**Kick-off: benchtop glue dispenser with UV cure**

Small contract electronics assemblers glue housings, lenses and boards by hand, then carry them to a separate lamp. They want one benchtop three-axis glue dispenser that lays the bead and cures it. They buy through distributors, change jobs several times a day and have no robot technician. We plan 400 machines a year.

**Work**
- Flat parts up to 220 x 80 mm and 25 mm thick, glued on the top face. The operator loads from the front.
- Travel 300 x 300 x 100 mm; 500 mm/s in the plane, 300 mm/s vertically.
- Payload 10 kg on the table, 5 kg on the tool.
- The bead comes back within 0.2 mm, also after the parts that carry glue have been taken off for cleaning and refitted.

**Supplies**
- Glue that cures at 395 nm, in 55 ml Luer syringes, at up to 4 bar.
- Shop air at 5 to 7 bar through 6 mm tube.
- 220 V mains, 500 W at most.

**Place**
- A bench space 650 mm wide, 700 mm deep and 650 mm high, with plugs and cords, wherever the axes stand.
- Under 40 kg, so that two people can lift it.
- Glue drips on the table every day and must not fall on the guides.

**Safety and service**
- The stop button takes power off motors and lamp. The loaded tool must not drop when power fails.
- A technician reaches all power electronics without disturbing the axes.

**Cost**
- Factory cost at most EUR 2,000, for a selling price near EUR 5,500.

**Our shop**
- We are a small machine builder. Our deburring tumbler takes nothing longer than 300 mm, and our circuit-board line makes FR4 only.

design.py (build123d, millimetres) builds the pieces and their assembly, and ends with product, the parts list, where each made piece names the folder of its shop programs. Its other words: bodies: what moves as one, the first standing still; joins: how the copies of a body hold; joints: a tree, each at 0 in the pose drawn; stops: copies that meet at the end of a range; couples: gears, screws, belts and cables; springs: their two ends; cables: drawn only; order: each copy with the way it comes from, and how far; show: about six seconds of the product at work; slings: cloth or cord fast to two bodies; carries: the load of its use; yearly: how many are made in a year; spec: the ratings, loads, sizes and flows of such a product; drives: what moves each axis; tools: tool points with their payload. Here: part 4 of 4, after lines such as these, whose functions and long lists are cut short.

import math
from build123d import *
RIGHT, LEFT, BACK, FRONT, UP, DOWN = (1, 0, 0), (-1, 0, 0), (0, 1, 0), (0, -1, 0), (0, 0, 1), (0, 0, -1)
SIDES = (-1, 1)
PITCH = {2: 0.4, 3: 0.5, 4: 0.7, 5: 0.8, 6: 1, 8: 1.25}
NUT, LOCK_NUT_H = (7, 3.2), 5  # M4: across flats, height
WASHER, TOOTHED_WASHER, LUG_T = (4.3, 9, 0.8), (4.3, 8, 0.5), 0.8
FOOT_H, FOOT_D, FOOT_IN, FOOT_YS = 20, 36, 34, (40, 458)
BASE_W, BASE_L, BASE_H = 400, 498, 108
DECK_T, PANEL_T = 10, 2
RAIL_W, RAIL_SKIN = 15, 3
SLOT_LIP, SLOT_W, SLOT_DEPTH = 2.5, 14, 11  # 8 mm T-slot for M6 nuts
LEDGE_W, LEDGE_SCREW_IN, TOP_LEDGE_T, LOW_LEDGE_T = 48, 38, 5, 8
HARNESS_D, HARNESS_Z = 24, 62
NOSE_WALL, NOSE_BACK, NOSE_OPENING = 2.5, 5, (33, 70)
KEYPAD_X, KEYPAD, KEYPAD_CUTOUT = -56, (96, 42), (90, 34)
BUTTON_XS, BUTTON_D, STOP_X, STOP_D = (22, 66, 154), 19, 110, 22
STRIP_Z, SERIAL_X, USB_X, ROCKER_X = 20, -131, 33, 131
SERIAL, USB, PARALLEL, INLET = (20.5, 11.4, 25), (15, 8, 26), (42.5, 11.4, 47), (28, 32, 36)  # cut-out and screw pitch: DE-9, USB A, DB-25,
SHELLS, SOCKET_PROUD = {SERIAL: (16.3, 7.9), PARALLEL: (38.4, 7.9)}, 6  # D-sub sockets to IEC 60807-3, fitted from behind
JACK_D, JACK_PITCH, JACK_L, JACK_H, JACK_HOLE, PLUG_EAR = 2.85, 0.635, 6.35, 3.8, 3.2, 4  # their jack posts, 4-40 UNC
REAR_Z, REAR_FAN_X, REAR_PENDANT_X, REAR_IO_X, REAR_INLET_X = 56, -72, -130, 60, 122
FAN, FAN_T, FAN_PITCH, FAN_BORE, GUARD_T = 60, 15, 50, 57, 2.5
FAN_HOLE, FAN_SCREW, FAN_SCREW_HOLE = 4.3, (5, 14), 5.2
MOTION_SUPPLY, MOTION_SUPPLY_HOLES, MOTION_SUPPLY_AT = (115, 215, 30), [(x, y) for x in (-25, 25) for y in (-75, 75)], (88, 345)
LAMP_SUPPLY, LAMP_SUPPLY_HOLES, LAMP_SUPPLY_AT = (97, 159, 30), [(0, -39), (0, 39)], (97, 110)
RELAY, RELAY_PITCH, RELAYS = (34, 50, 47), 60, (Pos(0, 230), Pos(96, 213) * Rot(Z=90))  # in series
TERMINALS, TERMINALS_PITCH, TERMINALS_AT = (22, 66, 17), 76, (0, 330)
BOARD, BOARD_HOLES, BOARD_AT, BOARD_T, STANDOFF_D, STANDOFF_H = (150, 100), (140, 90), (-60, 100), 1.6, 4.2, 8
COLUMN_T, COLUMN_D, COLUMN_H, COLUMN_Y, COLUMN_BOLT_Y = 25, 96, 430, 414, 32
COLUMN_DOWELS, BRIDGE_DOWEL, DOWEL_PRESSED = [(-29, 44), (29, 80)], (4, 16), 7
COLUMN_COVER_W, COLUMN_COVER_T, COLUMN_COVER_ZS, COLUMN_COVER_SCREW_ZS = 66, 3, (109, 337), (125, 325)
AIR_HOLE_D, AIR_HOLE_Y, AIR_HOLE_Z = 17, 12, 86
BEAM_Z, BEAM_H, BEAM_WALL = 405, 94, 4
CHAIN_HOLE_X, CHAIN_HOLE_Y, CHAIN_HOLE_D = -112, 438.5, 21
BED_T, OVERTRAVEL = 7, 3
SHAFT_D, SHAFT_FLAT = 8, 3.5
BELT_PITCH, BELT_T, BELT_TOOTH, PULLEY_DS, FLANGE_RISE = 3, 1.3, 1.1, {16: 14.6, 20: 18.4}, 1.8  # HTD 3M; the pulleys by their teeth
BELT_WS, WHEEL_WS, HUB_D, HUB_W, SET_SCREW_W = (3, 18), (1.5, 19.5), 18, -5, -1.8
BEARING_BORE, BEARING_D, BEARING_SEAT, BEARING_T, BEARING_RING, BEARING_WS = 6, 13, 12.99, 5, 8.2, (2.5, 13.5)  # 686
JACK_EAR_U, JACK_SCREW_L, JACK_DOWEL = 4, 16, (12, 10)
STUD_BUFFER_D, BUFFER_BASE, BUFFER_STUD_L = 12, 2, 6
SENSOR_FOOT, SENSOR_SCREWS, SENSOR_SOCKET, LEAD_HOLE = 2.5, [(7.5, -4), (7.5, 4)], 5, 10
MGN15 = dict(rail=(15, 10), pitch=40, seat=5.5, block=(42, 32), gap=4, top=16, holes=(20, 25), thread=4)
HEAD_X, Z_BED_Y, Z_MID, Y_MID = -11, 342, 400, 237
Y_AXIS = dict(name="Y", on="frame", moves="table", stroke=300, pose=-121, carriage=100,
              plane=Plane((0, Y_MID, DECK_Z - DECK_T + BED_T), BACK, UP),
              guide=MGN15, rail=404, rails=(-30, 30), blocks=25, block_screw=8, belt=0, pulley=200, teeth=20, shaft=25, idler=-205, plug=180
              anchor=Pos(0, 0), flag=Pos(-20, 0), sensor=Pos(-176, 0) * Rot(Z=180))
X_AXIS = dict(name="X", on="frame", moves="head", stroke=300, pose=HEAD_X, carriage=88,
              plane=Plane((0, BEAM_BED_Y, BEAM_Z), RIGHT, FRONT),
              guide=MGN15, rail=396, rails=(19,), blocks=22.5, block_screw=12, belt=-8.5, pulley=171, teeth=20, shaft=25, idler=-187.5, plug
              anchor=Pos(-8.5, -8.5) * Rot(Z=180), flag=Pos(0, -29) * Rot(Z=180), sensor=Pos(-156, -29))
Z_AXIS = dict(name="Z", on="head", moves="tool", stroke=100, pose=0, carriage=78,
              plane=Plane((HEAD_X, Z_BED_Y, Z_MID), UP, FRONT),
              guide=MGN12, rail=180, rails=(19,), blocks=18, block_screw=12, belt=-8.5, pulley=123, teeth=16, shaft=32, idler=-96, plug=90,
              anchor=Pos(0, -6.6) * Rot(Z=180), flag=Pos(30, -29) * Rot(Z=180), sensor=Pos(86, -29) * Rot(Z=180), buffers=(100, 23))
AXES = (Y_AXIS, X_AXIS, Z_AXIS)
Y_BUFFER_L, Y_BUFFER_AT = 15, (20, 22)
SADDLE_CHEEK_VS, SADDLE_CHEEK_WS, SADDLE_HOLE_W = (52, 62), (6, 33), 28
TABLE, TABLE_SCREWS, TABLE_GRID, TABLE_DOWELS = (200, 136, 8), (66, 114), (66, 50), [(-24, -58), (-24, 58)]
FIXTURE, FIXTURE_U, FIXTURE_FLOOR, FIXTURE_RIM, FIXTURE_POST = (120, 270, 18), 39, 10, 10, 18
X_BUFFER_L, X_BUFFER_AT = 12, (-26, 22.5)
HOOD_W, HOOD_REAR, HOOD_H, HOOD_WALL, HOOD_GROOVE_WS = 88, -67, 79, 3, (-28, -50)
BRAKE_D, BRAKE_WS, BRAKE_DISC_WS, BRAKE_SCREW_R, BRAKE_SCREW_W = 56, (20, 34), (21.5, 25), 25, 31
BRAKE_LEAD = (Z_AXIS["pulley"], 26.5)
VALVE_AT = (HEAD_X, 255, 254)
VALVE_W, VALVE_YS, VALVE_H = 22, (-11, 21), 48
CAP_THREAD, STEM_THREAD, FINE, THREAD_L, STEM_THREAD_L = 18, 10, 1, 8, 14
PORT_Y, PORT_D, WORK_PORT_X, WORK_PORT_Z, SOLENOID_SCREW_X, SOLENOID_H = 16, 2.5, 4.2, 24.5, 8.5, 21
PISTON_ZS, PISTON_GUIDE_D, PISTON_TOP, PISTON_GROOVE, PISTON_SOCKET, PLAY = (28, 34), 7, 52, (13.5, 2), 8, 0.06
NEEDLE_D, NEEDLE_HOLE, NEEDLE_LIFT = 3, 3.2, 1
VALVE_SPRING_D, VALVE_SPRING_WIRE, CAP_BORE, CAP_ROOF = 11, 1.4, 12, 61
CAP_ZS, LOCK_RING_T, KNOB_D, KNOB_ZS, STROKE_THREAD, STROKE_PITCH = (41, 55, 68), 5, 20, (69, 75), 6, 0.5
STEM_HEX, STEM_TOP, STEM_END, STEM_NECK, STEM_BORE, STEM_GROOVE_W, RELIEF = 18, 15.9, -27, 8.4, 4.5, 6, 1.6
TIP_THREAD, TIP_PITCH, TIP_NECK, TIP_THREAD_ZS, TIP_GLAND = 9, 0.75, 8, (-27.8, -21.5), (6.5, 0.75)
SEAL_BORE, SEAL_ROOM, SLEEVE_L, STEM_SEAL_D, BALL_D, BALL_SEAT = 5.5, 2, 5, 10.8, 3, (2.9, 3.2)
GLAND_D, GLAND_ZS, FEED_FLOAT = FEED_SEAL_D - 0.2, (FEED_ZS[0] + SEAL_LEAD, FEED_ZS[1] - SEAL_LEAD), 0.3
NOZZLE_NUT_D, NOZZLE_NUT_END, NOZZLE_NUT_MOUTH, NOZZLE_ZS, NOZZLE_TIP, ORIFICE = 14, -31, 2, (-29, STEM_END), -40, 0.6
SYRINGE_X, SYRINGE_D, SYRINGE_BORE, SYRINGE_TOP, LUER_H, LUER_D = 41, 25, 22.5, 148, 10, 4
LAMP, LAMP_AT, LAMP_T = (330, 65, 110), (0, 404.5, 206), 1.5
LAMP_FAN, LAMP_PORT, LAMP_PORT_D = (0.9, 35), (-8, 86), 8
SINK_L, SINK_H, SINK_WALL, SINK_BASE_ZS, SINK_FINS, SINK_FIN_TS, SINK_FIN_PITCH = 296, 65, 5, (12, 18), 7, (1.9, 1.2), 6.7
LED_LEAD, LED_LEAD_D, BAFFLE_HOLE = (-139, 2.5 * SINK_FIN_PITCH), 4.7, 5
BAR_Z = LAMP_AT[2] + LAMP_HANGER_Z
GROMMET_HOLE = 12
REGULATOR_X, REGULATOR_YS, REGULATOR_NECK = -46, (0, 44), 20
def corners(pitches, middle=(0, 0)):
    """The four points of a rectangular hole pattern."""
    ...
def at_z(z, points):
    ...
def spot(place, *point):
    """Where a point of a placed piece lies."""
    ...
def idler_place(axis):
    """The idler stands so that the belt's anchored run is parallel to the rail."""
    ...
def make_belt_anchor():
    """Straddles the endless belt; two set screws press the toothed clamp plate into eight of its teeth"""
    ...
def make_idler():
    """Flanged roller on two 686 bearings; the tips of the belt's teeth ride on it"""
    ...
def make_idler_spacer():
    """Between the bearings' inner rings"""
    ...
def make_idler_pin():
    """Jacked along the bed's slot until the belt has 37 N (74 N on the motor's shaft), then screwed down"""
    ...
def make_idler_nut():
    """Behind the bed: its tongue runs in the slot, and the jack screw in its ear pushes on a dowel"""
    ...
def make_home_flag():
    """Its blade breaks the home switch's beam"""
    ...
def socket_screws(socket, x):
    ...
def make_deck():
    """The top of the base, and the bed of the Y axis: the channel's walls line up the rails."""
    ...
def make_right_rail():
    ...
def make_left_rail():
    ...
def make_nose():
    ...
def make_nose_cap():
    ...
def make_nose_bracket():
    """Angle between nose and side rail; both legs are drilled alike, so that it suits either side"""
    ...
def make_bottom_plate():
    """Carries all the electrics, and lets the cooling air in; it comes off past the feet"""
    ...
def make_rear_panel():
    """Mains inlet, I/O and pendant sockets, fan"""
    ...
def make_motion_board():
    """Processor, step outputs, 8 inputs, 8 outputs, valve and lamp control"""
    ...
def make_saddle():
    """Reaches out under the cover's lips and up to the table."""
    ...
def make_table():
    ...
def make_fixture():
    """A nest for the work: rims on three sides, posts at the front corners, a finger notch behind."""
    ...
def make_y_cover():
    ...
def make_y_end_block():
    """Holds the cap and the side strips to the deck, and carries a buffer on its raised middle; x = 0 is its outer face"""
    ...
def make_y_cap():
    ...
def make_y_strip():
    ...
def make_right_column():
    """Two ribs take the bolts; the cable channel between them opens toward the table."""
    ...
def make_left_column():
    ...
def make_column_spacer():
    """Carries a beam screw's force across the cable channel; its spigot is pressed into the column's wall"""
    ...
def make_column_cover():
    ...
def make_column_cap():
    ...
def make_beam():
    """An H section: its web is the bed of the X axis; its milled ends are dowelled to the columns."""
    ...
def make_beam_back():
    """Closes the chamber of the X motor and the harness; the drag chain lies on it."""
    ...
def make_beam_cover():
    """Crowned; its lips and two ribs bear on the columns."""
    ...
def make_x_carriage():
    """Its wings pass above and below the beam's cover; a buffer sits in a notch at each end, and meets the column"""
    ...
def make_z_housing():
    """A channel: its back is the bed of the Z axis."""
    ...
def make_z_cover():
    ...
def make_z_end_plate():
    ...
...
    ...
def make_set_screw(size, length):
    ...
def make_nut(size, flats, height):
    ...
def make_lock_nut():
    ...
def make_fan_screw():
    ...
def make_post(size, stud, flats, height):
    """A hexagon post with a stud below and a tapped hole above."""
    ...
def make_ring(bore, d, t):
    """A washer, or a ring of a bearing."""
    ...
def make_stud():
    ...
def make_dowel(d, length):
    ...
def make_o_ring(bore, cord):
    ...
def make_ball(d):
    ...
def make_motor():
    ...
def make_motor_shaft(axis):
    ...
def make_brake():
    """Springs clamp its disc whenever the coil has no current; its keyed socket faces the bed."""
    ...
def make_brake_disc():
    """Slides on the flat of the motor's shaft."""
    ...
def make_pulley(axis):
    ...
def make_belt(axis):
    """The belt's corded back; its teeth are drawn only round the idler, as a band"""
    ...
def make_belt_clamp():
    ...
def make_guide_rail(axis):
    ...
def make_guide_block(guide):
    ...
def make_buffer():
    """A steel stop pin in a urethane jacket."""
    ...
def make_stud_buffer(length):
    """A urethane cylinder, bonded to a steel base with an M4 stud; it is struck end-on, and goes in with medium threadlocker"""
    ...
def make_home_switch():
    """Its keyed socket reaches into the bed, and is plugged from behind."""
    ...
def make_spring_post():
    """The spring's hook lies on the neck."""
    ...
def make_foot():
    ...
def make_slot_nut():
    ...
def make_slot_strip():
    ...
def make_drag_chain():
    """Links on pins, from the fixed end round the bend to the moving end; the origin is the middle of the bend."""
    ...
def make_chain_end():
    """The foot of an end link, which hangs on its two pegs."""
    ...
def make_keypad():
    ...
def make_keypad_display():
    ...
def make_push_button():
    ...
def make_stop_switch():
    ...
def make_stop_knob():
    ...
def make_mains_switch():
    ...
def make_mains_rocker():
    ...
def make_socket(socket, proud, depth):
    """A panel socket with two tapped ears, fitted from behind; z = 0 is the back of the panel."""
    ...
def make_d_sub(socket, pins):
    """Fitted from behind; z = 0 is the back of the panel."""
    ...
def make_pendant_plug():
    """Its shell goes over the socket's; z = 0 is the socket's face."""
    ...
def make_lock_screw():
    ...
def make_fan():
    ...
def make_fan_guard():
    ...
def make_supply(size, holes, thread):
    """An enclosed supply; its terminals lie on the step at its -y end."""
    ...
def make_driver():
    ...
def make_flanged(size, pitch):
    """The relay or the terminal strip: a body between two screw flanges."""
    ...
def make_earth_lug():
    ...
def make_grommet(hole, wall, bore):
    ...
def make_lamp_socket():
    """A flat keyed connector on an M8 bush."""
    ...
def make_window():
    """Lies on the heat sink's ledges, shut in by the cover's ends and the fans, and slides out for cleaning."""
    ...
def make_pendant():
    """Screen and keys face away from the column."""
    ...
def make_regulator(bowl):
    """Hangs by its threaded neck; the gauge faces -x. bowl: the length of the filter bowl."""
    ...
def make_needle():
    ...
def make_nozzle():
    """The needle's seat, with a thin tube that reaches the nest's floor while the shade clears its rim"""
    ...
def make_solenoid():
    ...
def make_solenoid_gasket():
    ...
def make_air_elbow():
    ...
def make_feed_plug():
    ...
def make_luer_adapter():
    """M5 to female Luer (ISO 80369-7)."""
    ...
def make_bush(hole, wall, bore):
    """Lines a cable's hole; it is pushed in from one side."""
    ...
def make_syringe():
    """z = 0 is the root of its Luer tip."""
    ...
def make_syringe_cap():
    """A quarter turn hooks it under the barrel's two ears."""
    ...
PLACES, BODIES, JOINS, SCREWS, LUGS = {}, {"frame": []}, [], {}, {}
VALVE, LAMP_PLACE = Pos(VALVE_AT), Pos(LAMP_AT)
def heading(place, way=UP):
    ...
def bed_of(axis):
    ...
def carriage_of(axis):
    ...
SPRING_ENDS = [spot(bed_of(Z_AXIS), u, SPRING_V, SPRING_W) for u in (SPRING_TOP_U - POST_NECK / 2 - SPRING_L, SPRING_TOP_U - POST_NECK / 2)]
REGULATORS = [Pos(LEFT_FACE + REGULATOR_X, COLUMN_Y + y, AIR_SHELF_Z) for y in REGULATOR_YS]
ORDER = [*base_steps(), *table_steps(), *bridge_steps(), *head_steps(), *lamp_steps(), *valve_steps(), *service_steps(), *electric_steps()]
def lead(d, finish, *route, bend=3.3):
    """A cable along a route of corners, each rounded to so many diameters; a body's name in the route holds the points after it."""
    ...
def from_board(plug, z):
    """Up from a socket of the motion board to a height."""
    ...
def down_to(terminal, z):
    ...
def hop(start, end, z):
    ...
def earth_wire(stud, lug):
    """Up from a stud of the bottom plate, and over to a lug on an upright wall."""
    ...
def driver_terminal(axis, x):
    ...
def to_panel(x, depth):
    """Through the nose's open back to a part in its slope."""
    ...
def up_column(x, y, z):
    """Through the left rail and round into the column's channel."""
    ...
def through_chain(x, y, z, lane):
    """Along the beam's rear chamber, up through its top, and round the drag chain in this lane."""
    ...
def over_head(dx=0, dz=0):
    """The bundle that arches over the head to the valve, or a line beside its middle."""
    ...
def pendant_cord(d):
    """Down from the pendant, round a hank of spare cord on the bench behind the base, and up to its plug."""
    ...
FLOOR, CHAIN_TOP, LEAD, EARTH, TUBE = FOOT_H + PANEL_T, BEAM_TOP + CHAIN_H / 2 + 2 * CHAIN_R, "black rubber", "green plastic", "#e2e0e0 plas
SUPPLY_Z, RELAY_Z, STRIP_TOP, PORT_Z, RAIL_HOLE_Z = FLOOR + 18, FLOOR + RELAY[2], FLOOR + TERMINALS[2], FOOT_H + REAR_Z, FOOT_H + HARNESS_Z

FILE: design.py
# Rails: 220 V, 5 A fuse: inlet, two-pole rocker, terminal strip, both supplies.
#   Earth: from the inlet to its own stud; then one wire, lug and stud each for bottom plate, supplies, nose, deck and both rails.
#   24 V 14.6 A (motion supply): the board directly (1.3 A); the three drivers (3 A each) through pole 1 of both stop relays, in series.
#   48 V 3.1 A (lamp supply): pole 2 of both stop relays, in series, the board's "lamp feed" and "lamp" sockets, the LED board (8 strings, 2.4 A).
#   5 V 1 A and 3.3 V 0.3 A: made on the board, for processor, keypad and pendant.
# Y, X, Z motor (3 A): a DM542 each (4.2 A peak), by a four-core cable; step, direction and enable from the board's "step" sockets.
# Y, X, Z home switch: the board's "home" sockets, three cores, a plug at each end. There are no encoders.
# Z brake (24 V 0.3 A): the board's "brake" socket, two cores; it is lifted only while the Z driver holds and the 24 V are sound.
# Stop button: one NC contact feeds the first stop relay's coil, the brake, the solenoid and the lamp's enable; the other feeds the second relay's coil and a board input; four cores.
# Stop relays: the board's "relay" socket, five cores. The board must read the force-guided NC contacts of both as closed before it lets the coils pull in.
# Solenoid: the board's "valve" socket. Rear fan: "fan". Lamp, its enable line, its two fans and its thermistor: "lamp", six cores.
# The lamp's own transistors switch each cure; a thermostat in the enable line cuts it out at 70 C.
# Air: filter regulator, 6 mm tube, solenoid, piston, exhaust port; filter regulator, glue regulator, 4 mm tube, syringe.
# The right lamp fan blows in, the left out. Cables and tubes are tied to both ends of the drag chain, mains leads at their terminals; the ties aren't drawn
# Each lead from the bottom plate is 300 longer than its route, so that the plate is wired and serviced lying outside the base; the loops aren't drawn
# Each cable is drawn as its sheath, with all its cores inside
CABLES = [
    # mains and earth
    lead(5, LEAD, (130, 476, 68), (137, 100, 68), *down_to((137, -33, 50.9), 68)),
    lead(5, LEAD, (125, -33, 50.9), (125, -33, 68), (125, 20, 68), (24, 150, 76), (24, 270, 76), *down_to((0, 305, STRIP_TOP), 76)),
    lead(5, LEAD, *hop((0, 320, STRIP_TOP), (124, 244, SUPPLY_Z), 62)),
    lead(5, LEAD, *hop((0, 335, STRIP_TOP), (120, 182, SUPPLY_Z), 84)),
    lead(2.5, EARTH, (114, 476, 66), (114, 462, 66), (83, 462, 51), LUGS["for inlet"]),
    earth_wire("rear panel", "for bottom plate"),
    *[earth_wire(piece, piece) for piece in ("nose", "left rail", "right rail")],
    lead(2.5, EARTH, LUGS["for deck"], LUGS["deck"]),
    lead(2.5, EARTH, *hop(LUGS["for supplies"], (0, 355, STRIP_TOP), 57)),
    # 24 V and 48 V
    lead(5, "red plastic", *hop((52, 244, SUPPLY_Z), (74, 202, RELAY_Z), 90)),
    lead(5, "red plastic", *hop((74, 226, RELAY_Z), (9, 246, RELAY_Z), 97)),
    lead(4, "red plastic", *from_board("power", 60), (40, 150, 60), *down_to((70, 244, SUPPLY_Z), 60)),
    *[lead(4, "red plastic", *hop((-9, y, RELAY_Z), driver_terminal(axis, -14), 90)) for axis, y in zip("YXZ", (234, 241, 248))],
    lead(4, "red plastic", *hop((70, 182, SUPPLY_Z), (94, 201, RELAY_Z), 88)),
    lead(4, "red plastic", *hop((74, 214, RELAY_Z), (9, 226, RELAY_Z), 83)),
    lead(4, "red plastic", *from_board("lamp feed", 96), *down_to((-9, 224, RELAY_Z), 96)),
    lead(3, LEAD, *from_board("relay", 84), *down_to((0, 211, RELAY_Z), 84)),
    lead(3, LEAD, *hop((9, 212, RELAY_Z), (86, 203, RELAY_Z), 96)),

    # panel and rear sockets
    *[lead(3, LEAD, *from_board(f"button {k}", 64 + 4 * k), *to_panel(x, 30)) for k, x in enumerate(BUTTON_XS, 1)],
    lead(4, LEAD, *from_board("stop", 82), *to_panel(STOP_X, 38)),
    lead(3, LEAD, *from_board("keypad", 70), *to_panel(KEYPAD_X, 14)),
    lead(3, LEAD, *from_board("serial", 62), (SERIAL_X, -22, 62), (SERIAL_X, -22, FOOT_H + STRIP_Z), (SERIAL_X, -37.5, FOOT_H + STRIP_Z)),
    lead(3, LEAD, *from_board("usb", 62), (USB_X, 15, 62), (USB_X, -18, 62), (USB_X, -18, FOOT_H + STRIP_Z), (USB_X, -29.5, FOOT_H + STRIP_Z)),
    lead(6, LEAD, *from_board("io", 106), (REAR_IO_X, 300, 106), (REAR_IO_X, 440, PORT_Z), (REAR_IO_X, BASE_L - 10, PORT_Z)),
    lead(3, LEAD, *from_board("pendant", 64), (REAR_PENDANT_X - 10, 180, 64), (REAR_PENDANT_X - 10, 430, 64), (REAR_PENDANT_X, 465, PORT_Z), (REAR_PENDANT_X, BASE_L - 10, PORT_Z)),
    lead(2.5, LEAD, *from_board("fan", 104), (REAR_FAN_X, 440, 105), (REAR_FAN_X, BASE_L - FAN_T, 105)),
    pendant_cord(5),
    # axes
    *[lead(3, "grey rubber", *from_board(f"{axis} step", z), *down_to(driver_terminal(axis, x), z)) for axis, x, z in zip("YXZ", (12, 24, 36), (62, 66, 70))],
    lead(5, LEAD, *down_to(driver_terminal("Y", -34), 78)[::-1], (0, 375, 78), (0, 388, 69), (0, 401.8, 69)),
    lead(2.5, "grey rubber", *from_board("Y home", 108), (0, 61, 108), spot(bed_of(Y_AXIS) * Y_AXIS["sensor"], 0, 0, -SENSOR_SOCKET)),
    lead(5, LEAD, *down_to(driver_terminal("X", -34), RAIL_HOLE_Z)[::-1], *up_column(-217, 407, RAIL_HOLE_Z), (-217, 407, 310), (-217, 415.5, 345), (-217, 415.5, 410), (40, 415.5, 410), (100, 452, 396.5), (135.8, 452, 396.5)),
    lead(2.5, "grey rubber", *from_board("X home", 88), *up_column(-209, 410, 88), (-209, 403.8, 150), (-209, 403.8, 374), (-209, 420, 390), (-156, 420, 376), spot(bed_of(X_AXIS) * X_AXIS["sensor"], 0, 0, -SENSOR_SOCKET)),
    lead(5, LEAD, *down_to(driver_terminal("Z", -34), RAIL_HOLE_Z)[::-1], (-122, 421, RAIL_HOLE_Z), (-217, 419, RAIL_HOLE_Z), (-217, 419, 130), (-217, 428.5, 200), (-217, 428.5, 400),
         *through_chain(2, 442, 400, 441), (-35, 441, CHAIN_TOP), (-35, 441, 518), (-35, 403, 518)),
    lead(2.5, "grey rubber", *from_board("Z home", 88), *up_column(-209, 414, 88), (-209, 401, 150), (-209, 401, 385), (-209, 420, 424), *through_chain(-4, 442, 424, 446),
         (-42, 446, CHAIN_TOP), (-42, 446, 518), (-42, 385, 518), (-42, 385, 486), (18, 385, 486), spot(bed_of(Z_AXIS) * Z_AXIS["sensor"], 0, 0, -SENSOR_SOCKET)),
    lead(2.5, LEAD, *from_board("brake", 83), *up_column(-205, COLUMN_Y, 83), (-205, 399, 150), (-205, 399, 395), (-205, 420, 420), *through_chain(-2, CHAIN_HOLE_Y, 420, 420),
         (-40.5, 420, CHAIN_TOP), (-40.5, 420, 523), (-40.5, 385, 523), spot(bed_of(Z_AXIS), *BRAKE_LEAD, -20), spot(bed_of(Z_AXIS), *BRAKE_LEAD, BRAKE_DISC_WS[1])),
    # lamp
    lead(5, LEAD, *from_board("lamp", 76), *up_column(-217, 413, 76), (-217, COLUMN_Y, BAR_Z), (-192, COLUMN_Y, BAR_Z), (-172, 409, BAR_Z)),
    lead(3, LEAD, (-157, 396.5, BAR_Z), *down_to(spot(LAMP_PLACE, *LED_LEAD, SINK_BASE_ZS[0]), BAR_Z)),
    lead(2.5, LEAD, (-157, 396.5, BAR_Z), (-142, 396.5, BAR_Z), (-142, 412, BAR_Z), *down_to((-156, 412, 271), BAR_Z)),
    lead(2.5, LEAD, (-157, 396.5, BAR_Z), (-120, 390, BAR_Z), *down_to((156, 390, 271), BAR_Z)),
    # valve: solenoid lead, valve air and syringe air, each with a slack bow for the whole Z stroke; then the link between the regulators
    lead(2.5, LEAD, *from_board("valve", 88), *up_column(-209, 418, 88), (-209, 397.5, 150), (-209, 397.5, 390), (-209, 420, 430), *through_chain(-6, 438, 430, 423),
         (-18, 423, CHAIN_TOP), (-26, 418, 567), *over_head(1.3, 3), (38, 219, 507), "tool", (8, 282, 392), (-19, 274, 359), (-8, 271, VALVE_AT[2] + VALVE_H + SOLENOID_H), bend=5),
    lead(6, TUBE, (-256, 423, FOOT_H + AIR_HOLE_Z), (-208, 425, FOOT_H + AIR_HOLE_Z), (-208, 429, 200), (-208, 429, 408), *through_chain(-3, 434, 408, 435),
         (-28, 435, CHAIN_TOP), (-41, 409, 570), *over_head(-2), (-9, 281, 495), "tool", (9, 280, 441), (39, 277, 392), (68, 273, 336), (82, 271, 285), (76, 271, 232), (36, 271, 227), (16, 271, 243), (-3, 271, 243)),
    lead(4, TUBE, (-256, 458, FOOT_H + AIR_HOLE_Z), (-241, 458, FOOT_H + AIR_HOLE_Z), (-241, 430, FOOT_H + AIR_HOLE_Z), (-213, 431, FOOT_H + AIR_HOLE_Z), (-213, 432.5, 200), (-213, 432.5, 416), *through_chain(2, 434, 416, 428),
         (-22, 428, CHAIN_TOP), (-38, 418, 567), *over_head(3), (67, 210, 507), "tool", (30, 255, 450), spot(VALVE, SYRINGE_X, 0, SYRINGE_TOP + 20)),
    lead(4, TUBE, spot(REGULATORS[0], 0, 15, -16), spot(REGULATORS[1], 0, -15, -16)),
    # the braided sleeve and the spiral wrap round the bundle over the head
    lead(11, LEAD, "head", (-24, 399, 567.5), *over_head()[:2], (-5, 313, 566.8), bend=2),
    lead(13, TUBE, "head", (-5, 313, 566.8), over_head()[2], (-6, 281, 550), bend=1.3),
]


def copies(piece, shape):
    return [place * shape for place in PLACES[piece]]


if __name__ == "__main__":
    assembly = Compound(children=[
        *copies("Deck", make_deck()),  # Deck
        *copies("Y rail", make_guide_rail(Y_AXIS)),  # Y rail
        *copies("Y block", make_guide_block(Y_AXIS["guide"])),  # Y block
        *copies("Motor", make_motor()),  # Motor
        *copies("Motor shaft", make_motor_shaft(Y_AXIS)),  # Motor shaft
        *copies("Pulley", make_pulley(Y_AXIS)),  # Pulley
        *copies("Idler pin", make_idler_pin()),  # Idler pin
        *copies("Idler", make_idler()),  # Idler
        *copies("Bearing outer ring", make_ring(BEARING_RING + 0.5, BEARING_D, BEARING_T)),  # Bearing outer ring
        *copies("Bearing inner ring", make_ring(BEARING_BORE, BEARING_RING, BEARING_T)),  # Bearing inner ring
        *copies("Idler spacer", make_idler_spacer()),  # Idler spacer
        *copies("Idler nut", make_idler_nut()),  # Idler nut
        *copies("Home switch", make_home_switch()),  # Home switch
        *copies("Buffer", make_buffer()),  # Buffer
        *copies("Y belt", make_belt(Y_AXIS)),  # Y belt
        *copies("Saddle", make_saddle()),  # Saddle
        *copies("Belt anchor", make_belt_anchor()),  # Belt anchor
        *copies("Belt clamp", make_belt_clamp()),  # Belt clamp
        *copies("Home flag", make_home_flag()),  # Home flag
        *copies("Left rail", make_left_rail()),  # Left rail
        *copies("Slot strip", make_slot_strip()),  # Slot strip
        *copies("Right rail", make_right_rail()),  # Right rail
        *copies("Harness bush", make_bush(HARNESS_D, RAIL_W, 21)),  # Harness bush
        *copies("Nose", make_nose()),  # Nose
        *copies("Serial socket", make_d_sub(SERIAL, 9)),  # Serial socket
        *copies("Jack post", make_post(JACK_D, JACK_L, 4.75, JACK_H)),  # Jack post
        *copies("USB socket", make_socket(USB, NOSE_WALL, 18)),  # USB socket
        *copies("Push button", make_push_button()),  # Push button
        *copies("Button nut", make_nut(BUTTON_D, 22, 3)),  # Button nut
        *copies("Stop switch", make_stop_switch()),  # Stop switch
        *copies("Stop knob", make_stop_knob()),  # Stop knob
        *copies("Stop nut", make_nut(STOP_D, 27, 4)),  # Stop nut
        *copies("Keypad", make_keypad()),  # Keypad
        *copies("Keypad display", make_keypad_display()),  # Keypad display
        *copies("Mains switch", make_mains_switch()),  # Mains switch
        *copies("Mains rocker", make_mains_rocker()),  # Mains rocker
        *copies("Toothed washer", make_ring(*TOOTHED_WASHER)),  # Toothed washer
        *copies("Earth lug", make_earth_lug()),  # Earth lug
        *copies("Nose bracket", make_nose_bracket()),  # Nose bracket
        *copies("Nose cap", make_nose_cap()),  # Nose cap
        *copies("Y end block", make_y_end_block()),  # Y end block
        *copies("Y buffer", make_stud_buffer(Y_BUFFER_L)),  # Y buffer
        *copies("Y strip", make_y_strip()),  # Y strip
        *copies("Y cover", make_y_cover()),  # Y cover
        *copies("Y cap", make_y_cap()),  # Y cap
        *copies("Table", make_table()),  # Table
        *copies("Dowel 6x12", make_dowel(6, 12)),  # Dowel 6x12
        *copies("Fixture", make_fixture()),  # Fixture
        *copies("Slot nut", make_slot_nut()),  # Slot nut
        *copies("Left column", make_left_column()),  # Left column
        *copies("Column spacer", make_column_spacer()),  # Column spacer
        *copies("Dowel 4x16", make_dowel(*BRIDGE_DOWEL)),  # Dowel 4x16
        *copies("Column cover", make_column_cover()),  # Column cover
        *copies("Grommet", make_grommet(GROMMET_HOLE, COLUMN_COVER_T, 7)),  # Grommet
        *copies("Right column", make_right_column()),  # Right column
        *copies("Column plug", make_grommet(GROMMET_HOLE, COLUMN_COVER_T, 0)),  # Column plug
        *copies("Beam", make_beam()),  # Beam
        *copies("X rail", make_guide_rail(X_AXIS)),  # X rail
        *copies("X block", make_guide_block(X_AXIS["guide"])),  # X block
        *copies("X belt", make_belt(X_AXIS)),  # X belt
        *copies("X carriage", make_x_carriage()),  # X carriage
        *copies("X buffer", make_stud_buffer(X_BUFFER_L)),  # X buffer
        *copies("Beam back", make_beam_back()),  # Beam back
        *copies("Chain bush", make_bush(CHAIN_HOLE_D, BEAM_WALL, 19)),  # Chain bush
        *copies("Beam cover", make_beam_cover()),  # Beam cover
        *copies("Column cap", make_column_cap()),  # Column cap
        *copies("Dowel 3x10", make_dowel(3, 10)),  # Dowel 3x10
        *copies("Z housing", make_z_housing()),  # Z housing
        *copies("Z rail", make_guide_rail(Z_AXIS)),  # Z rail
        *copies("Z block", make_guide_block(Z_AXIS["guide"])),  # Z block
        *copies("Z motor", make_motor()),  # Z motor
        *copies("Z motor shaft", make_motor_shaft(Z_AXIS)),  # Z motor shaft
        *copies("Z pulley", make_pulley(Z_AXIS)),  # Z pulley
        *copies("Z belt", make_belt(Z_AXIS)),  # Z belt
        *copies("Z slider", make_z_slider()),  # Z slider
        *copies("Spring post", make_spring_post()),  # Spring post
        *copies("Balance spring", make_balance_spring()),  # Balance spring
        *copies("Lead bush", make_bush(LEAD_HOLE, BED_T, 8)),  # Lead bush
        *copies("Brake post", make_post(3, 6, 5.5, BRAKE_WS[0])),  # Brake post
        *copies("Brake", make_brake()),  # Brake
        *copies("Brake disc", make_brake_disc()),  # Brake disc
        *copies("Z end plate", make_z_end_plate()),  # Z end plate
        *copies("Z cover", make_z_cover()),  # Z cover
        *copies("Motor hood", make_motor_hood()),  # Motor hood
        *copies("Wall bush", make_bush(AIR_HOLE_D, HOOD_WALL, 15)),  # Wall bush
        *copies("Z top plate", make_z_top_plate()),  # Z top plate
        *copies("Hood floor", make_hood_floor()),  # Hood floor
        *copies("Chain bracket", make_chain_bracket()),  # Chain bracket
        *copies("Drag chain", make_drag_chain()),  # Drag chain
        *copies("Chain end", make_chain_end()),  # Chain end
        *copies("Tool plate", make_tool_plate()),  # Tool plate
        *copies("Heat sink", make_heat_sink()),  # Heat sink
        *copies("Thermal pad", make_thermal_pad()),  # Thermal pad
        *copies("LED board", make_led_board()),  # LED board
        *copies("Window", make_window()),  # Window
        *copies("Lamp back", make_lamp_back()),  # Lamp back
        *copies("Lamp bar", make_lamp_bar()),  # Lamp bar
        *copies("Lamp baffle", make_lamp_baffle()),  # Lamp baffle
        *copies("Baffle bush", make_bush(BAFFLE_HOLE, 2 * LAMP_T, 3.5)),  # Baffle bush
        *copies("Lamp tie", make_lamp_tie()),  # Lamp tie
        *copies("Lamp front", make_lamp_front()),  # Lamp front
        *copies("Fan", make_fan()),  # Fan
        *copies("Fan guard", make_fan_guard()),  # Fan guard
        *copies("Fan screw", make_fan_screw()),  # Fan screw
        *copies("Lamp plug", make_grommet(LAMP_PORT_D, LAMP_T, 0)),  # Lamp plug
        *copies("Lamp socket", make_lamp_socket()),  # Lamp socket
        *copies("Socket nut", make_nut(LAMP_PORT_D, 11, 2)),  # Socket nut
        *copies("Washer M4", make_ring(*WASHER)),  # Washer M4
        *copies("Valve mount", make_valve_mount()),  # Valve mount
        *copies("Dowel 3x20", make_dowel(3, 20)),  # Dowel 3x20
        *copies("Valve body", make_valve_body()),  # Valve body
        *copies("Ball plug", make_ball(BALL_D)),  # Ball plug
        *copies("Air elbow", make_air_elbow()),  # Air elbow
        *copies("Fluid stem", make_fluid_stem()),  # Fluid stem
        *copies("Needle seal", make_o_ring(NEEDLE_D, 1.5)),  # Needle seal
        *copies("Stem seal", make_o_ring(8, 1.5)),  # Stem seal
        *copies("Guide sleeve", make_guide_sleeve()),  # Guide sleeve
        *copies("Feed bar", make_feed_bar()),  # Feed bar
        *copies("Feed seal", make_o_ring(STEM_THREAD, 1.5)),  # Feed seal
        *copies("Feed plug", make_feed_plug()),  # Feed plug
        *copies("Luer adapter", make_luer_adapter()),  # Luer adapter
        *copies("Nozzle nut", make_nozzle_nut()),  # Nozzle nut
        *copies("Nozzle", make_nozzle()),  # Nozzle
        *copies("Nozzle seal", make_o_ring(STEM_BORE, 1)),  # Nozzle seal
        *copies("Piston", make_piston()),  # Piston
        *copies("Needle", make_needle()),  # Needle
        *copies("Piston seal", make_o_ring(13.2, 1.5)),  # Piston seal
        *copies("Valve spring", make_valve_spring()),  # Valve spring
        *copies("Valve cap", make_valve_cap()),  # Valve cap
        *copies("Lock ring", make_lock_ring()),  # Lock ring
        *copies("Stroke screw", make_stroke_screw()),  # Stroke screw
        *copies("Stroke lock", make_set_screw(3, 8)),  # Stroke lock
        *copies("Solenoid", make_solenoid()),  # Solenoid
        *copies("Solenoid gasket", make_solenoid_gasket()),  # Solenoid gasket
        *copies("Nozzle shade", make_nozzle_shade()),  # Nozzle shade
        *copies("Syringe clip", make_syringe_clip()),  # Syringe clip
        *copies("Syringe", make_syringe()),  # Syringe
        *copies("Syringe cap", make_syringe_cap()),  # Syringe cap
        *copies("Air bracket", make_air_bracket()),  # Air bracket
        *copies("Filter regulator", make_regulator(42)),  # Filter regulator
        *copies("Glue regulator", make_regulator(0)),  # Glue regulator
        *copies("Regulator nut", make_nut(REGULATOR_NECK, 24, 4)),  # Regulator nut
        *copies("Pendant holder", make_pendant_holder()),  # Pendant holder
        *copies("Pendant", make_pendant()),  # Pendant
        *copies("Bottom plate", make_bottom_plate()),  # Bottom plate
        *copies("Standoff", make_ring(3, STANDOFF_D, STANDOFF_H)),  # Standoff
        *copies("Stud", make_stud()),  # Stud
        *copies("Motion supply", make_supply(MOTION_SUPPLY, MOTION_SUPPLY_HOLES, 4)),  # Motion supply
        *copies("Lamp supply", make_supply(LAMP_SUPPLY, LAMP_SUPPLY_HOLES, 3)),  # Lamp supply
        *copies("Stepper driver", make_driver()),  # Stepper driver
        *copies("Stop relay", make_flanged(RELAY, RELAY_PITCH)),  # Stop relay
        *copies("Terminal strip", make_flanged(TERMINALS, TERMINALS_PITCH)),  # Terminal strip
        *copies("Nut M4", make_nut(4, *NUT)),  # Nut M4
        *copies("Lock nut M4", make_lock_nut()),  # Lock nut M4
        *copies("Motion board", make_motion_board()),  # Motion board
        *copies("Foot", make_foot()),  # Foot
        *copies("Rear panel", make_rear_panel()),  # Rear panel
        *copies("Mains inlet", make_socket(INLET, 4, 22)),  # Mains inlet
        *copies("IO socket", make_d_sub(PARALLEL, 25)),  # IO socket
        *copies("Pendant plug", make_pendant_plug()),  # Pendant plug
        *copies("Lock screw", make_lock_screw()),  # Lock screw
        *copies("Button screw M3x4", make_button_screw(3, 4)),  # Button screw M3x4
        *copies("Button screw M3x5", make_button_screw(3, 5)),  # Button screw M3x5
        *copies("Button screw M3x6", make_button_screw(3, 6)),  # Button screw M3x6
        *copies("Button screw M3x8", make_button_screw(3, 8)),  # Button screw M3x8
        *copies("Button screw M3x10", make_button_screw(3, 10)),  # Button screw M3x10
        *copies("Button screw M3x20", make_button_screw(3, 20)),  # Button screw M3x20
        *copies("Button screw M4x6", make_button_screw(4, 6)),  # Button screw M4x6
        *copies("Button screw M4x8", make_button_screw(4, 8)),  # Button screw M4x8
        *copies("Button screw M4x16", make_button_screw(4, 16)),  # Button screw M4x16
        *copies("Button screw M4x35", make_button_screw(4, 35)),  # Button screw M4x35
        *copies("Button screw M6x35", make_button_screw(6, 35)),  # Button screw M6x35
        *copies("Cap screw M2x25", make_cap_screw(2, 25)),  # Cap screw M2x25
        *copies("Cap screw M3x8", make_cap_screw(3, 8)),  # Cap screw M3x8
        *copies("Cap screw M3x10", make_cap_screw(3, 10)),  # Cap screw M3x10
        *copies("Cap screw M3x12", make_cap_screw(3, 12)),  # Cap screw M3x12
        *copies("Cap screw M3x16", make_cap_screw(3, 16)),  # Cap screw M3x16
        *copies("Cap screw M3x40", make_cap_screw(3, 40)),  # Cap screw M3x40
        *copies("Cap screw M4x8", make_cap_screw(4, 8)),  # Cap screw M4x8
        *copies("Cap screw M4x10", make_cap_screw(4, 10)),  # Cap screw M4x10
        *copies("Cap screw M4x12", make_cap_screw(4, 12)),  # Cap screw M4x12
        *copies("Cap screw M4x25", make_cap_screw(4, 25)),  # Cap screw M4x25
        *copies("Cap screw M5x10", make_cap_screw(5, 10)),  # Cap screw M5x10
        *copies("Cap screw M5x12", make_cap_screw(5, 12)),  # Cap screw M5x12
        *copies("Set screw M3x8", make_set_screw(3, 8)),  # Set screw M3x8
        *copies("Set screw M4x5", make_set_screw(4, 5)),  # Set screw M4x5
        *copies("Set screw M4x16", make_set_screw(4, JACK_SCREW_L)),  # Set screw M4x16
        *copies("Sunk screw M3x8", make_sunk_screw(3, 8)),  # Sunk screw M3x8
        *copies("Sunk screw M4x16", make_sunk_screw(4, 16)),  # Sunk screw M4x16
    ])


def made(material, finish, *pieces, **words):
    return {piece: {"folder": piece.lower().replace(" ", "_"), "material": material, "finish": finish, **words} for piece in pieces}


def bought(name, finish, grams, **words):
    return {"bought": name, "finish": finish, "grams": grams, **words}


def male(d, start, end, pitch=None):
    return {"male": True, "d": d, "pitch": pitch or PITCH[d], "from": [0, 0, start], "to": [0, 0, end]}


def female(d, points, way, depth, pitch=None):
    return [{"male": False, "d": d, "pitch": pitch or PITCH[d], "from": list(p), "to": list(Vector(p) + Vector(way) * depth)} for p in points]


def panel_nut(name, finish, size, height, pitch):
    return {"bought": name, "finish": finish, "threads": female(size, [(0, 0, 0)], UP, height, pitch)}


def panel_socket(name, finish, grams, socket):
    d, pitch = (JACK_D, JACK_PITCH) if socket in SHELLS else (3, None)
    return bought(name, finish, grams, threads=female(d, at_z(0, socket_screws(socket, 0)), DOWN, 4, pitch))


def belt_length(axis):
    """Round the idler the belt lies as on a pulley of 20 teeth."""
    return round(2 * (axis["pulley"] - axis["idler"]) + BELT_PITCH * (axis["teeth"] + 20) / 2)


def guide_pieces(axis):
    guide = axis["guide"]
    name, heavy = f"linear guide MGN{guide['rail'][0]}C, rail {axis['rail']} long", guide is MGN15
    return {f"{axis['name']} rail": bought(name, "steel", round(axis["rail"] * (1.06 if heavy else 0.65))),
            f"{axis['name']} block": bought(name, "steel", 59 if heavy else 34, threads=female(3, at_z(guide["top"], corners(guide["holes"])), DOWN, guide["thread"])),
            f"{axis['name']} belt": bought(f"endless timing belt HTD {belt_length(axis)}-3M-15", "black rubber", 25, material="rubber CR")}


def travel(axis):
    return [side * (axis["stroke"] / 2 + OVERTRAVEL) - axis["pose"] for side in SIDES]


def axis_joints(axis):
    name, bed = axis["name"], bed_of(axis)
    return [{"name": name, "type": "slide", "on": axis["on"], "moves": axis["moves"], "at": spot(carriage_of(axis), 0, axis["rails"][0], 7), "axis": heading(bed, RIGHT), "range": travel(axis)},
            *[{"name": f"{name} {wheel}", "type": "hinge", "on": axis["on"], "moves": f"{name} {wheel}", "at": spot(bed * place, 0, 0, sum(BELT_WS) / 2), "axis": heading(bed)}
              for wheel, place in (("motor", Pos(axis["pulley"], axis["belt"])), ("idler", idler_place(axis)))]]


def axis_couples(number, axis):
    name, turn, pulley = axis["name"], 360 / (axis["teeth"] * BELT_PITCH), "Z pulley-1" if axis is Z_AXIS else f"Pulley-{number}"
    return [{"follows": f"{name} motor", "drive": name, "ratio": -turn * heading(axis["anchor"], BACK)[1], "between": [pulley, f"Belt anchor-{number}"], "belt": f"{name} belt-1"},
            {"follows": f"{name} idler", "drive": f"{name} motor", "between": [f"Idler-{number}", pulley], "belt": f"{name} belt-1"}]


PALE, SILVER, BLACK = "#d6d8de paint", "aluminium", "black plastic"
STEPPER, KEYS = "stepper motor NEMA 23 x 56, 1.2 N m, 3 A, 24 V", "membrane keypad with LCD, 5 V, snap-in"
Z_STEPPER, BRAKE = "stepper motor NEMA 23 x 56, 1.4 N m, 3 A, 24 V, long shaft", "spring-applied power-off brake 56 x 14, 1.3 N m, 24 V 7 W"
STOP, MAINS = "emergency stop switch 22 mm, 2 NC, latching", "rocker switch KCD4, 2 pole, 250 V 16 A"
CHAIN = "drag chain 12 x 31, R44, 25 links with end brackets"
GLUE_Y = VALVE_AT[1] - Y_MID - Y_AXIS["pose"] - FIXTURE_U
GLUE_Z = spot(carriage_of(Y_AXIS), 0, 0, SADDLE_CHEEK_WS[1] + TABLE[2] + FIXTURE_FLOOR + 0.5)[2] - VALVE_AT[2] - NOZZLE_TIP
CURE_YS = (GLUE_Y + LAMP_AT[1] - VALVE_AT[1] - FIXTURE[0] / 2, Y_AXIS["stroke"] / 2 - Y_AXIS["pose"])
BEAD = [(-90, 35), (-90, -15), (110, -15), (110, 35), (-90, 35)]

product = {
    "name": "Benchtop three-axis UV glue dispensing and curing robot",
    "yearly": 400,
    "pieces": {
        **made("aluminium 6063-T6", PALE, "Nose", "Left column", "Right column", "Beam", "Beam back", "Beam cover", "Y cover", "Z housing", "Z cover", "Motor hood", "Lamp bar"),
        **made("aluminium 6063-T6", "#b4bdc6 paint", "Left rail", "Right rail"),
        **made("aluminium 6061-T6", "#c3c8d2 paint", "Deck"),
        **made("aluminium 6063-T6", SILVER, "Nose bracket", "Heat sink"),
        **made("aluminium 6061-T6", SILVER, "Saddle", "Table", "Y end block", "X carriage", "Z slider", "Tool plate", "Idler", "Idler spacer", "Column spacer", "Valve mount"),
        **made("acetal (POM)", BLACK, "Nozzle shade"),
        **made("aluminium 5052-H32", PALE, "Y strip", "Column cover", "Column cap", "Z end plate", "Z top plate", "Hood floor", "Chain bracket", "Lamp front", "Lamp back", "Lamp tie"),
        **made("steel DC01", PALE, "Rear panel", "Pendant holder"),
        **made("steel DC01", "black paint", "Air bracket"),
        **made("steel DC01", "#56665f paint", "Nose cap"),
        **made("galvanised steel DX51D", "zinc steel", "Bottom plate", "Home flag"),
        **made("stainless steel 304", "stainless steel", "Y cap"),
        **made("stainless steel 303", "stainless steel", "Piston", "Feed bar"),
        **made("alloy steel 42CrMo4", "blackened steel", "Idler pin"),
        **made("free-cutting steel 11SMnPb30", "blackened steel", "Idler nut", "Belt anchor"),
        **made("aluminium 5052-H32", SILVER, "Lamp baffle"),
        **made("phenolic laminate", "#b9602c plastic", "Fixture"),
        **made("acetal (POM)", "white plastic", "Syringe clip"),
        **made("silicone", "grey rubber", "Thermal pad"),
        **made("PTFE", "white plastic", "Guide sleeve"),
        **made("spring steel", "steel", "Balance spring", "Valve spring"),
        **made("FR4", "green plastic", "Motion board"),
        **made("FR4", "white plastic", "LED board"),
        **made("aluminium 6061-T6", SILVER, "Valve body", threads=female(CAP_THREAD, [(0, 0, VALVE_H)], DOWN, THREAD_L, FINE) + female(STEM_THREAD, [(0, 0, SEAL_ROOM)], UP, STEM_THREAD_L - SEAL_ROOM, FINE)),
        **made("stainless steel 303", "stainless steel", "Valve cap", threads=[male(CAP_THREAD, CAP_ZS[0], CAP_ZS[1] - RELIEF, FINE), *female(STROKE_THREAD, [(0, 0, CAP_ROOF)], UP, CAP_ZS[2] - CAP_ROOF, STROKE_PITCH)]),
        **made("free-cutting steel 11SMnPb30", "blackened steel", "Lock ring", threads=female(CAP_THREAD, [(0, 0, 0)], UP, LOCK_RING_T, FINE)),
        **made("free-cutting steel 11SMnPb30", "blackened steel", "Stroke screw", threads=[male(STROKE_THREAD, PISTON_TOP + NEEDLE_LIFT, KNOB_ZS[0] - RELIEF, STROKE_PITCH)]),
        **made("stainless steel 303", "stainless steel", "Fluid stem", threads=[male(STEM_THREAD, SEAL_ROOM, STEM_THREAD_L - 1, FINE), male(TIP_THREAD, STEM_END, TIP_THREAD_ZS[1], TIP_PITCH)]),
        **made("stainless steel 303", "stainless steel", "Nozzle nut", threads=female(TIP_THREAD, [(0, 0, TIP_THREAD_ZS[0])], UP, GLAND_ZS[0] - NOZZLE_NUT_MOUTH - TIP_THREAD_ZS[0], TIP_PITCH)),
        **SCREWS,
        **{piece: {**SCREWS[piece], "finish": "blackened steel"} for piece in ("Button screw M4x35", "Button screw M3x5", "Cap screw M5x12", "Cap screw M4x12", "Cap screw M3x40")},
        **{piece: words for axis in AXES for piece, words in guide_pieces(axis).items()},
        "Nut M4": {"bought": "ISO4032 M4"},
        "Lock nut M4": {"bought": "ISO10511 M4"},
        "Washer M4": {"bought": "ISO7089 M4"},
        "Stud": {"bought": "STUD M4x10"},
        "Toothed washer": bought("toothed lock washer M4, DIN 6798", "zinc steel", 0.1),
        "Dowel 3x10": {"bought": "ISO2338 3x10"},
        "Dowel 3x20": {"bought": "ISO2338 3x20"},
        "Dowel 4x16": {"bought": "ISO2338 4x16"},
        "Dowel 6x12": {"bought": "ISO2338 6x12"},
        "Standoff": {"bought": "STANDOFF M3x8"},
        "Bearing inner ring": {"bought": "BEARING 686"},
        "Bearing outer ring": {"bought": "BEARING 686"},
        "Ball plug": {"bought": "BALL 3"},
        "Needle seal": {"bought": "ORING 3x1.5", "material": "rubber FKM"},
        "Stem seal": {"bought": "ORING 8x1.5", "material": "rubber FKM"},
        "Feed seal": {"bought": "ORING 10x1.5", "material": "rubber FKM"},
        "Piston seal": {"bought": "ORING 13.2x1.5", "material": "rubber FKM"},
        "Nozzle seal": {"bought": "ORING 4.5x1", "material": "rubber FKM"},
        "Motor": bought(STEPPER, "black paint", 520),
        "Motor shaft": bought(STEPPER, "steel", 230),
        "Z motor": bought(Z_STEPPER, "black paint", 520),
        "Z motor shaft": bought(Z_STEPPER, "steel", 230),
        "Brake": bought(BRAKE, "zinc steel", 165),
        "Brake disc": bought(BRAKE, "steel", 20),
        "Brake post": bought("hexagon spacer M3 x 20, male and female, steel", "zinc steel", 4, threads=[male(3, 0, -6), *female(3, [(0, 0, BRAKE_WS[0])], DOWN, 7)]),

        **{piece: bought(f"timing pulley HTD 3M, {axis['teeth']} teeth, bore 8", SILVER, grams, threads=female(4, [(SHAFT_FLAT, 0, SET_SCREW_W)], RIGHT, 5.5))
           for piece, axis, grams in (("Pulley", Y_AXIS, 14), ("Z pulley", Z_AXIS, 10))},
        "Belt clamp": bought("toothed clamp plate HTD 3M, 24 x 15", SILVER, 3),
        "Buffer": bought("steel stop pin with urethane jacket 16 x 20, M6", BLACK, 15, threads=[male(6, 0, -6.5)]),
        **{piece: bought(f"urethane buffer {STUD_BUFFER_D} x {length}, 95 Shore A, on a steel base with M4 stud", BLACK, 4, threads=[male(4, 0, -BUFFER_STUD_L)])
           for piece, length in (("Y buffer", Y_BUFFER_L), ("X buffer", X_BUFFER_L))},
        "Home switch": bought("slotted optical sensor with connector, 24 V NPN", BLACK, 3),
        "Spring post": bought("spring anchor post M4 x 18", "stainless steel", 2.5, threads=[male(4, 0, -6)]),
        "Foot": bought("rubber machine foot 36 x 22, M8 stud", "black rubber", 45, threads=[male(8, PANEL_T, PANEL_T + LOW_LEDGE_T)]),
        "Slot nut": bought("T-slot nut M6 with spring ball, slot 8", "zinc steel", 10, threads=female(6, [(0, 0, -1)], DOWN, SLOT_LIP + 5)),
        "Slot strip": bought("slot cover strip 8", "#b4bdc6 plastic", 8, material="PVC", flexible=True),
        "Drag chain": bought(CHAIN, BLACK, 146, material="PA6", flexible=True),
        "Chain end": bought(CHAIN, BLACK, 2, material="PA6-GF30"),
        "Keypad": bought(KEYS, "#8ea3c4 plastic", 50, material="ABS"),
        "Keypad display": bought(KEYS, "#3a3552 plastic", 0.8),
        "Push button": bought("stainless push button switch 19 mm, 24 V", "stainless steel", 20, threads=[male(BUTTON_D, 0, -18, 1)]),
        "Button nut": panel_nut("panel nut M19x1", "stainless steel", BUTTON_D, 3, 1),
        "Stop switch": bought(STOP, "#e3b23c plastic", 30, threads=[male(STOP_D, 0, -14, 1)]),
        "Stop knob": bought(STOP, "#c0203a plastic", 10),
        "Stop nut": panel_nut("panel nut M22x1", BLACK, STOP_D, 4, 1),
        "Mains switch": bought(MAINS, BLACK, 14, material="PA6"),
        "Mains rocker": bought(MAINS, "#a81414 plastic", 2),
        "Serial socket": panel_socket("D-sub socket DE-9", BLACK, 8, SERIAL),
        "USB socket": panel_socket("USB A panel socket", BLACK, 10, USB),
        "IO socket": panel_socket("D-sub socket DB-25", BLACK, 16, PARALLEL),
        "Mains inlet": panel_socket("mains inlet IEC C14 with fuse, 250 V 5 A", BLACK, 20, INLET),
        "Pendant plug": bought("D-sub plug DE-9 with hood", "dark grey plastic", 15),
        "Jack post": bought("jack post 4-40 UNC", "zinc steel", 0.7, threads=[male(JACK_D, 0, -JACK_L, JACK_PITCH), *female(JACK_D, [(0, 0, JACK_H)], DOWN, JACK_H - 0.4, JACK_PITCH)]),
        "Lock screw": bought("thumb screw 4-40 UNC", "zinc steel", 3, threads=[male(JACK_D, -PLUG_EAR, -PLUG_EAR - 3, JACK_PITCH)]),
        "Fan": bought("fan 60 x 15, 24 V 2 W", BLACK, 40, material="PBT-GF30"),
        "Fan screw": bought("self-tapping screw 5 x 14", "blackened steel", 2, threads=[male(FAN_SCREW[0], 0, -FAN_SCREW[1], -2)]),
        "Fan guard": bought("finger guard 60", BLACK, 6),
        "Motion supply": bought("enclosed power supply 220 V to 24 V 350 W", SILVER, 760, threads=female(4, at_z(0, MOTION_SUPPLY_HOLES), UP, 5)),
        "Lamp supply": bought("enclosed power supply 220 V to 48 V 150 W", SILVER, 480, threads=female(3, at_z(0, LAMP_SUPPLY_HOLES), UP, 4)),
        "Stepper driver": bought("stepper driver DM542, 24 V 4.2 A", "black paint", 280),
        "Stop relay": bought("force-guided DC power relay, 2 NO 60 V 20 A, 1 NC, coil 24 V", BLACK, 90),
        "Terminal strip": bought("covered terminal strip, 6 way, 25 A", BLACK, 50),
        "Earth lug": bought("earth ring terminal M4", "brass", 0.4),
        "Grommet": bought("grommet 12 x 3", "grey rubber", 1, material="rubber"),
        "Lead bush": bought("sleeve grommet 10 x 7", "black rubber", 0.3, material="rubber"),
        "Baffle bush": bought("sleeve grommet 5 x 3", "black rubber", 0.1, material="rubber"),
        "Harness bush": bought("sleeve grommet 24 x 15", "black rubber", 2, material="rubber"),
        "Chain bush": bought("sleeve grommet 21 x 4", "black rubber", 0.5, material="rubber"),
        "Wall bush": bought("sleeve grommet 17 x 3", "black rubber", 0.3, material="rubber"),
        "Column plug": bought("blanking grommet 12 x 3", "grey rubber", 1, material="rubber"),
        "Lamp plug": bought("blanking grommet 8 x 1.5", "black rubber", 1, material="rubber"),
        "Lamp socket": bought("keyed connector, 6 pole, 60 V 4 A", "#dddde0 plastic", 14, threads=[male(LAMP_PORT_D, 0, -8, 0.75)]),
        "Socket nut": panel_nut("panel nut M8x0.75", "brass", LAMP_PORT_D, 2, 0.75),
        "Window": bought("quartz glass 325 x 50.5 x 2", "clear", 66, material="glass"),
        "Pendant": bought("teach pendant with LCD and keys, 5 V", "#45464f plastic", 480),
        "Filter regulator": bought("air filter regulator with gauge, 7 bar", BLACK, 190, threads=[male(REGULATOR_NECK, 0, 9, 1)]),
        "Glue regulator": bought("precision air regulator with gauge, 4 bar", BLACK, 140, threads=[male(REGULATOR_NECK, 0, 9, 1)]),
        "Regulator nut": panel_nut("panel nut M20x1", BLACK, REGULATOR_NECK, 4, 1),
        "Needle": bought("hardened valve needle 3 x 64.5", "steel", 3.6),
        "Nozzle": bought("hardened stainless nozzle 0.6, long tip", "stainless steel", 1),
        "Solenoid": bought("3/2 solenoid air valve, manifold type, 24 V 2 W", BLACK, 16),
        "Solenoid gasket": bought("port gasket 13 x 5 x 1", "black rubber", 0.1, material="rubber NBR"),
        "Air elbow": bought("swivel push-in elbow M5, 6 mm tube", "stainless steel", 7, threads=[male(5, 0, 4)]),
        "Stroke lock": bought("nylon-tipped set screw M3 x 8", "stainless steel", 0.3, threads=[male(3, 0, -8)]),
        "Feed plug": bought("plug M6 with bonded seal, stainless", "#55555a paint", 4, threads=[male(6, 0, -5)]),
        "Luer adapter": bought("Luer lock adapter M5 with bonded seal, stainless", "stainless steel", 7, threads=[male(5, 0, -3.4)]),
        "Syringe": bought("UV-blocking syringe barrel 55 ml", "#cfd2de plastic", 18, material="PP"),
        "Syringe cap": bought("syringe air adapter 55 ml", "#1f7a55 plastic", 12, material="acetal (POM)"),
    },
    "bodies": BODIES,
    "joins": JOINS,
    "joints": [*[joint for axis in AXES for joint in axis_joints(axis)],
               {"name": "needle", "type": "slide", "on": "tool", "moves": "needle", "at": spot(VALVE, 0, 0, PISTON_ZS[0]), "axis": UP, "range": [0, NEEDLE_LIFT]}],
    "stops": [*[{"joint": "Y", "at": at, "between": ["Saddle-1", f"Y buffer-{end}"]} for end, at in enumerate(travel(Y_AXIS), 1)],
              *[{"joint": "X", "at": at, "between": [f"X buffer-{end}", f"{side} column-1"]} for end, (side, at) in enumerate(zip(("Left", "Right"), travel(X_AXIS)), 1)],
              *[{"joint": "Z", "at": at, "between": ["Z slider-1", f"Buffer-{end}"]} for end, at in enumerate(travel(Z_AXIS), 1)],
              {"joint": "needle", "at": 0, "between": ["Needle-1", "Nozzle-1"]},
              {"joint": "needle", "at": NEEDLE_LIFT, "between": ["Piston-1", "Stroke screw-1"]}],
    "couples": [couple for number, axis in enumerate(AXES, 1) for couple in axis_couples(number, axis)],
    # Y and X: 1.2 N m on a pitch radius of 9.55 mm gives 125 N. Z: 1.4 N m on 7.64 mm gives 183 N. At speed a stepper keeps 55 to 70% of it.
    # With payload, rotor and friction, Y needs 53 N and X 42 N at 3 m/s2, and Z 75 N at 2 m/s2. The brake holds 170 N against Z's 60 N of weight.
    # 5 bar lifts the piston with 97 N, of which its spring leaves 54 N shut and 48 N open.
    "drives": [*[{"joint": name, "by": [f"Motor-{number}", f"Motor shaft-{number}"], "rated": 70, "peak": 125, "speed": 500} for number, name in enumerate("YX", 1)],
               {"joint": "Z", "by": ["Z motor-1", "Z motor shaft-1"], "rated": 115, "peak": 183, "speed": 300, "brake": True},
               {"joint": "needle", "by": ["Valve body-1", "Piston-1"], "rated": 48, "peak": 54, "speed": 100}],
    "tools": [{"on": "Tool plate-1", "at": spot(VALVE, 0, 0, NOZZLE_TIP), "payload_kg": 5},
              {"on": "Table-1", "at": spot(carriage_of(Y_AXIS), 0, 0, SADDLE_CHEEK_WS[1] + TABLE[2]), "payload_kg": 10}],
    "springs": [{"copy": "Balance spring-1", "from": ["tool", SPRING_ENDS[0]], "to": ["head", SPRING_ENDS[1]]},
                {"copy": "Valve spring-1", "from": ["needle", spot(VALVE, 0, 0, PISTON_ZS[1])], "to": ["tool", spot(VALVE, 0, 0, CAP_ROOF)]}],
    "slings": [["Drag chain-1", "frame", "head"]],  # it rolls, and is never taut within the X travel
    "carries": [{"on": ["Fixture-1"], "newtons": 100}, {"on": ["Tool plate-1"], "newtons": 50}],
    "cables": CABLES,
    "order": ORDER,
    "show": [{"move": {"X": BEAD[0][0], "Y": GLUE_Y + BEAD[0][1], "Z": 20}, "seconds": 1},
             {"move": {"Z": GLUE_Z}, "seconds": 0.4},
             {"move": {"needle": NEEDLE_LIFT}, "seconds": 0.1},
             *[{"move": {"X": x, "Y": GLUE_Y + y}, "seconds": 0.7 if x != before else 0.3} for (before, _), (x, y) in zip(BEAD, BEAD[1:])],
             {"move": {"needle": 0}, "seconds": 0.1},
             {"move": {"Z": 50}, "seconds": 0.5},
             {"move": {"X": 0, "Y": CURE_YS[0]}, "seconds": 0.5},
             {"light": True, "move": {"Y": CURE_YS[1]}, "seconds": 1.2},
             {"light": False, "move": {"Y": 0, "Z": 0}, "seconds": 1}],
    "spec": {"grams": 35200, "volts": 220, "watts": 500,
             "loads": [{"in": "Valve body-1", "bar": 7}, {"in": "Feed bar-1", "bar": 4}, {"in": "Fluid stem-1", "bar": 4}],
             "flows": [{"of": "UV glue", "bar": 4, "in": spot(VALVE, SYRINGE_X, 0, SYRINGE_TOP + 19), "out": spot(VALVE, 0, 0, NOZZLE_TIP + 0.5),
                        "open": {"needle": NEEDLE_LIFT}, "shut": {"needle": 0}, "bore": 0.4}]},
}
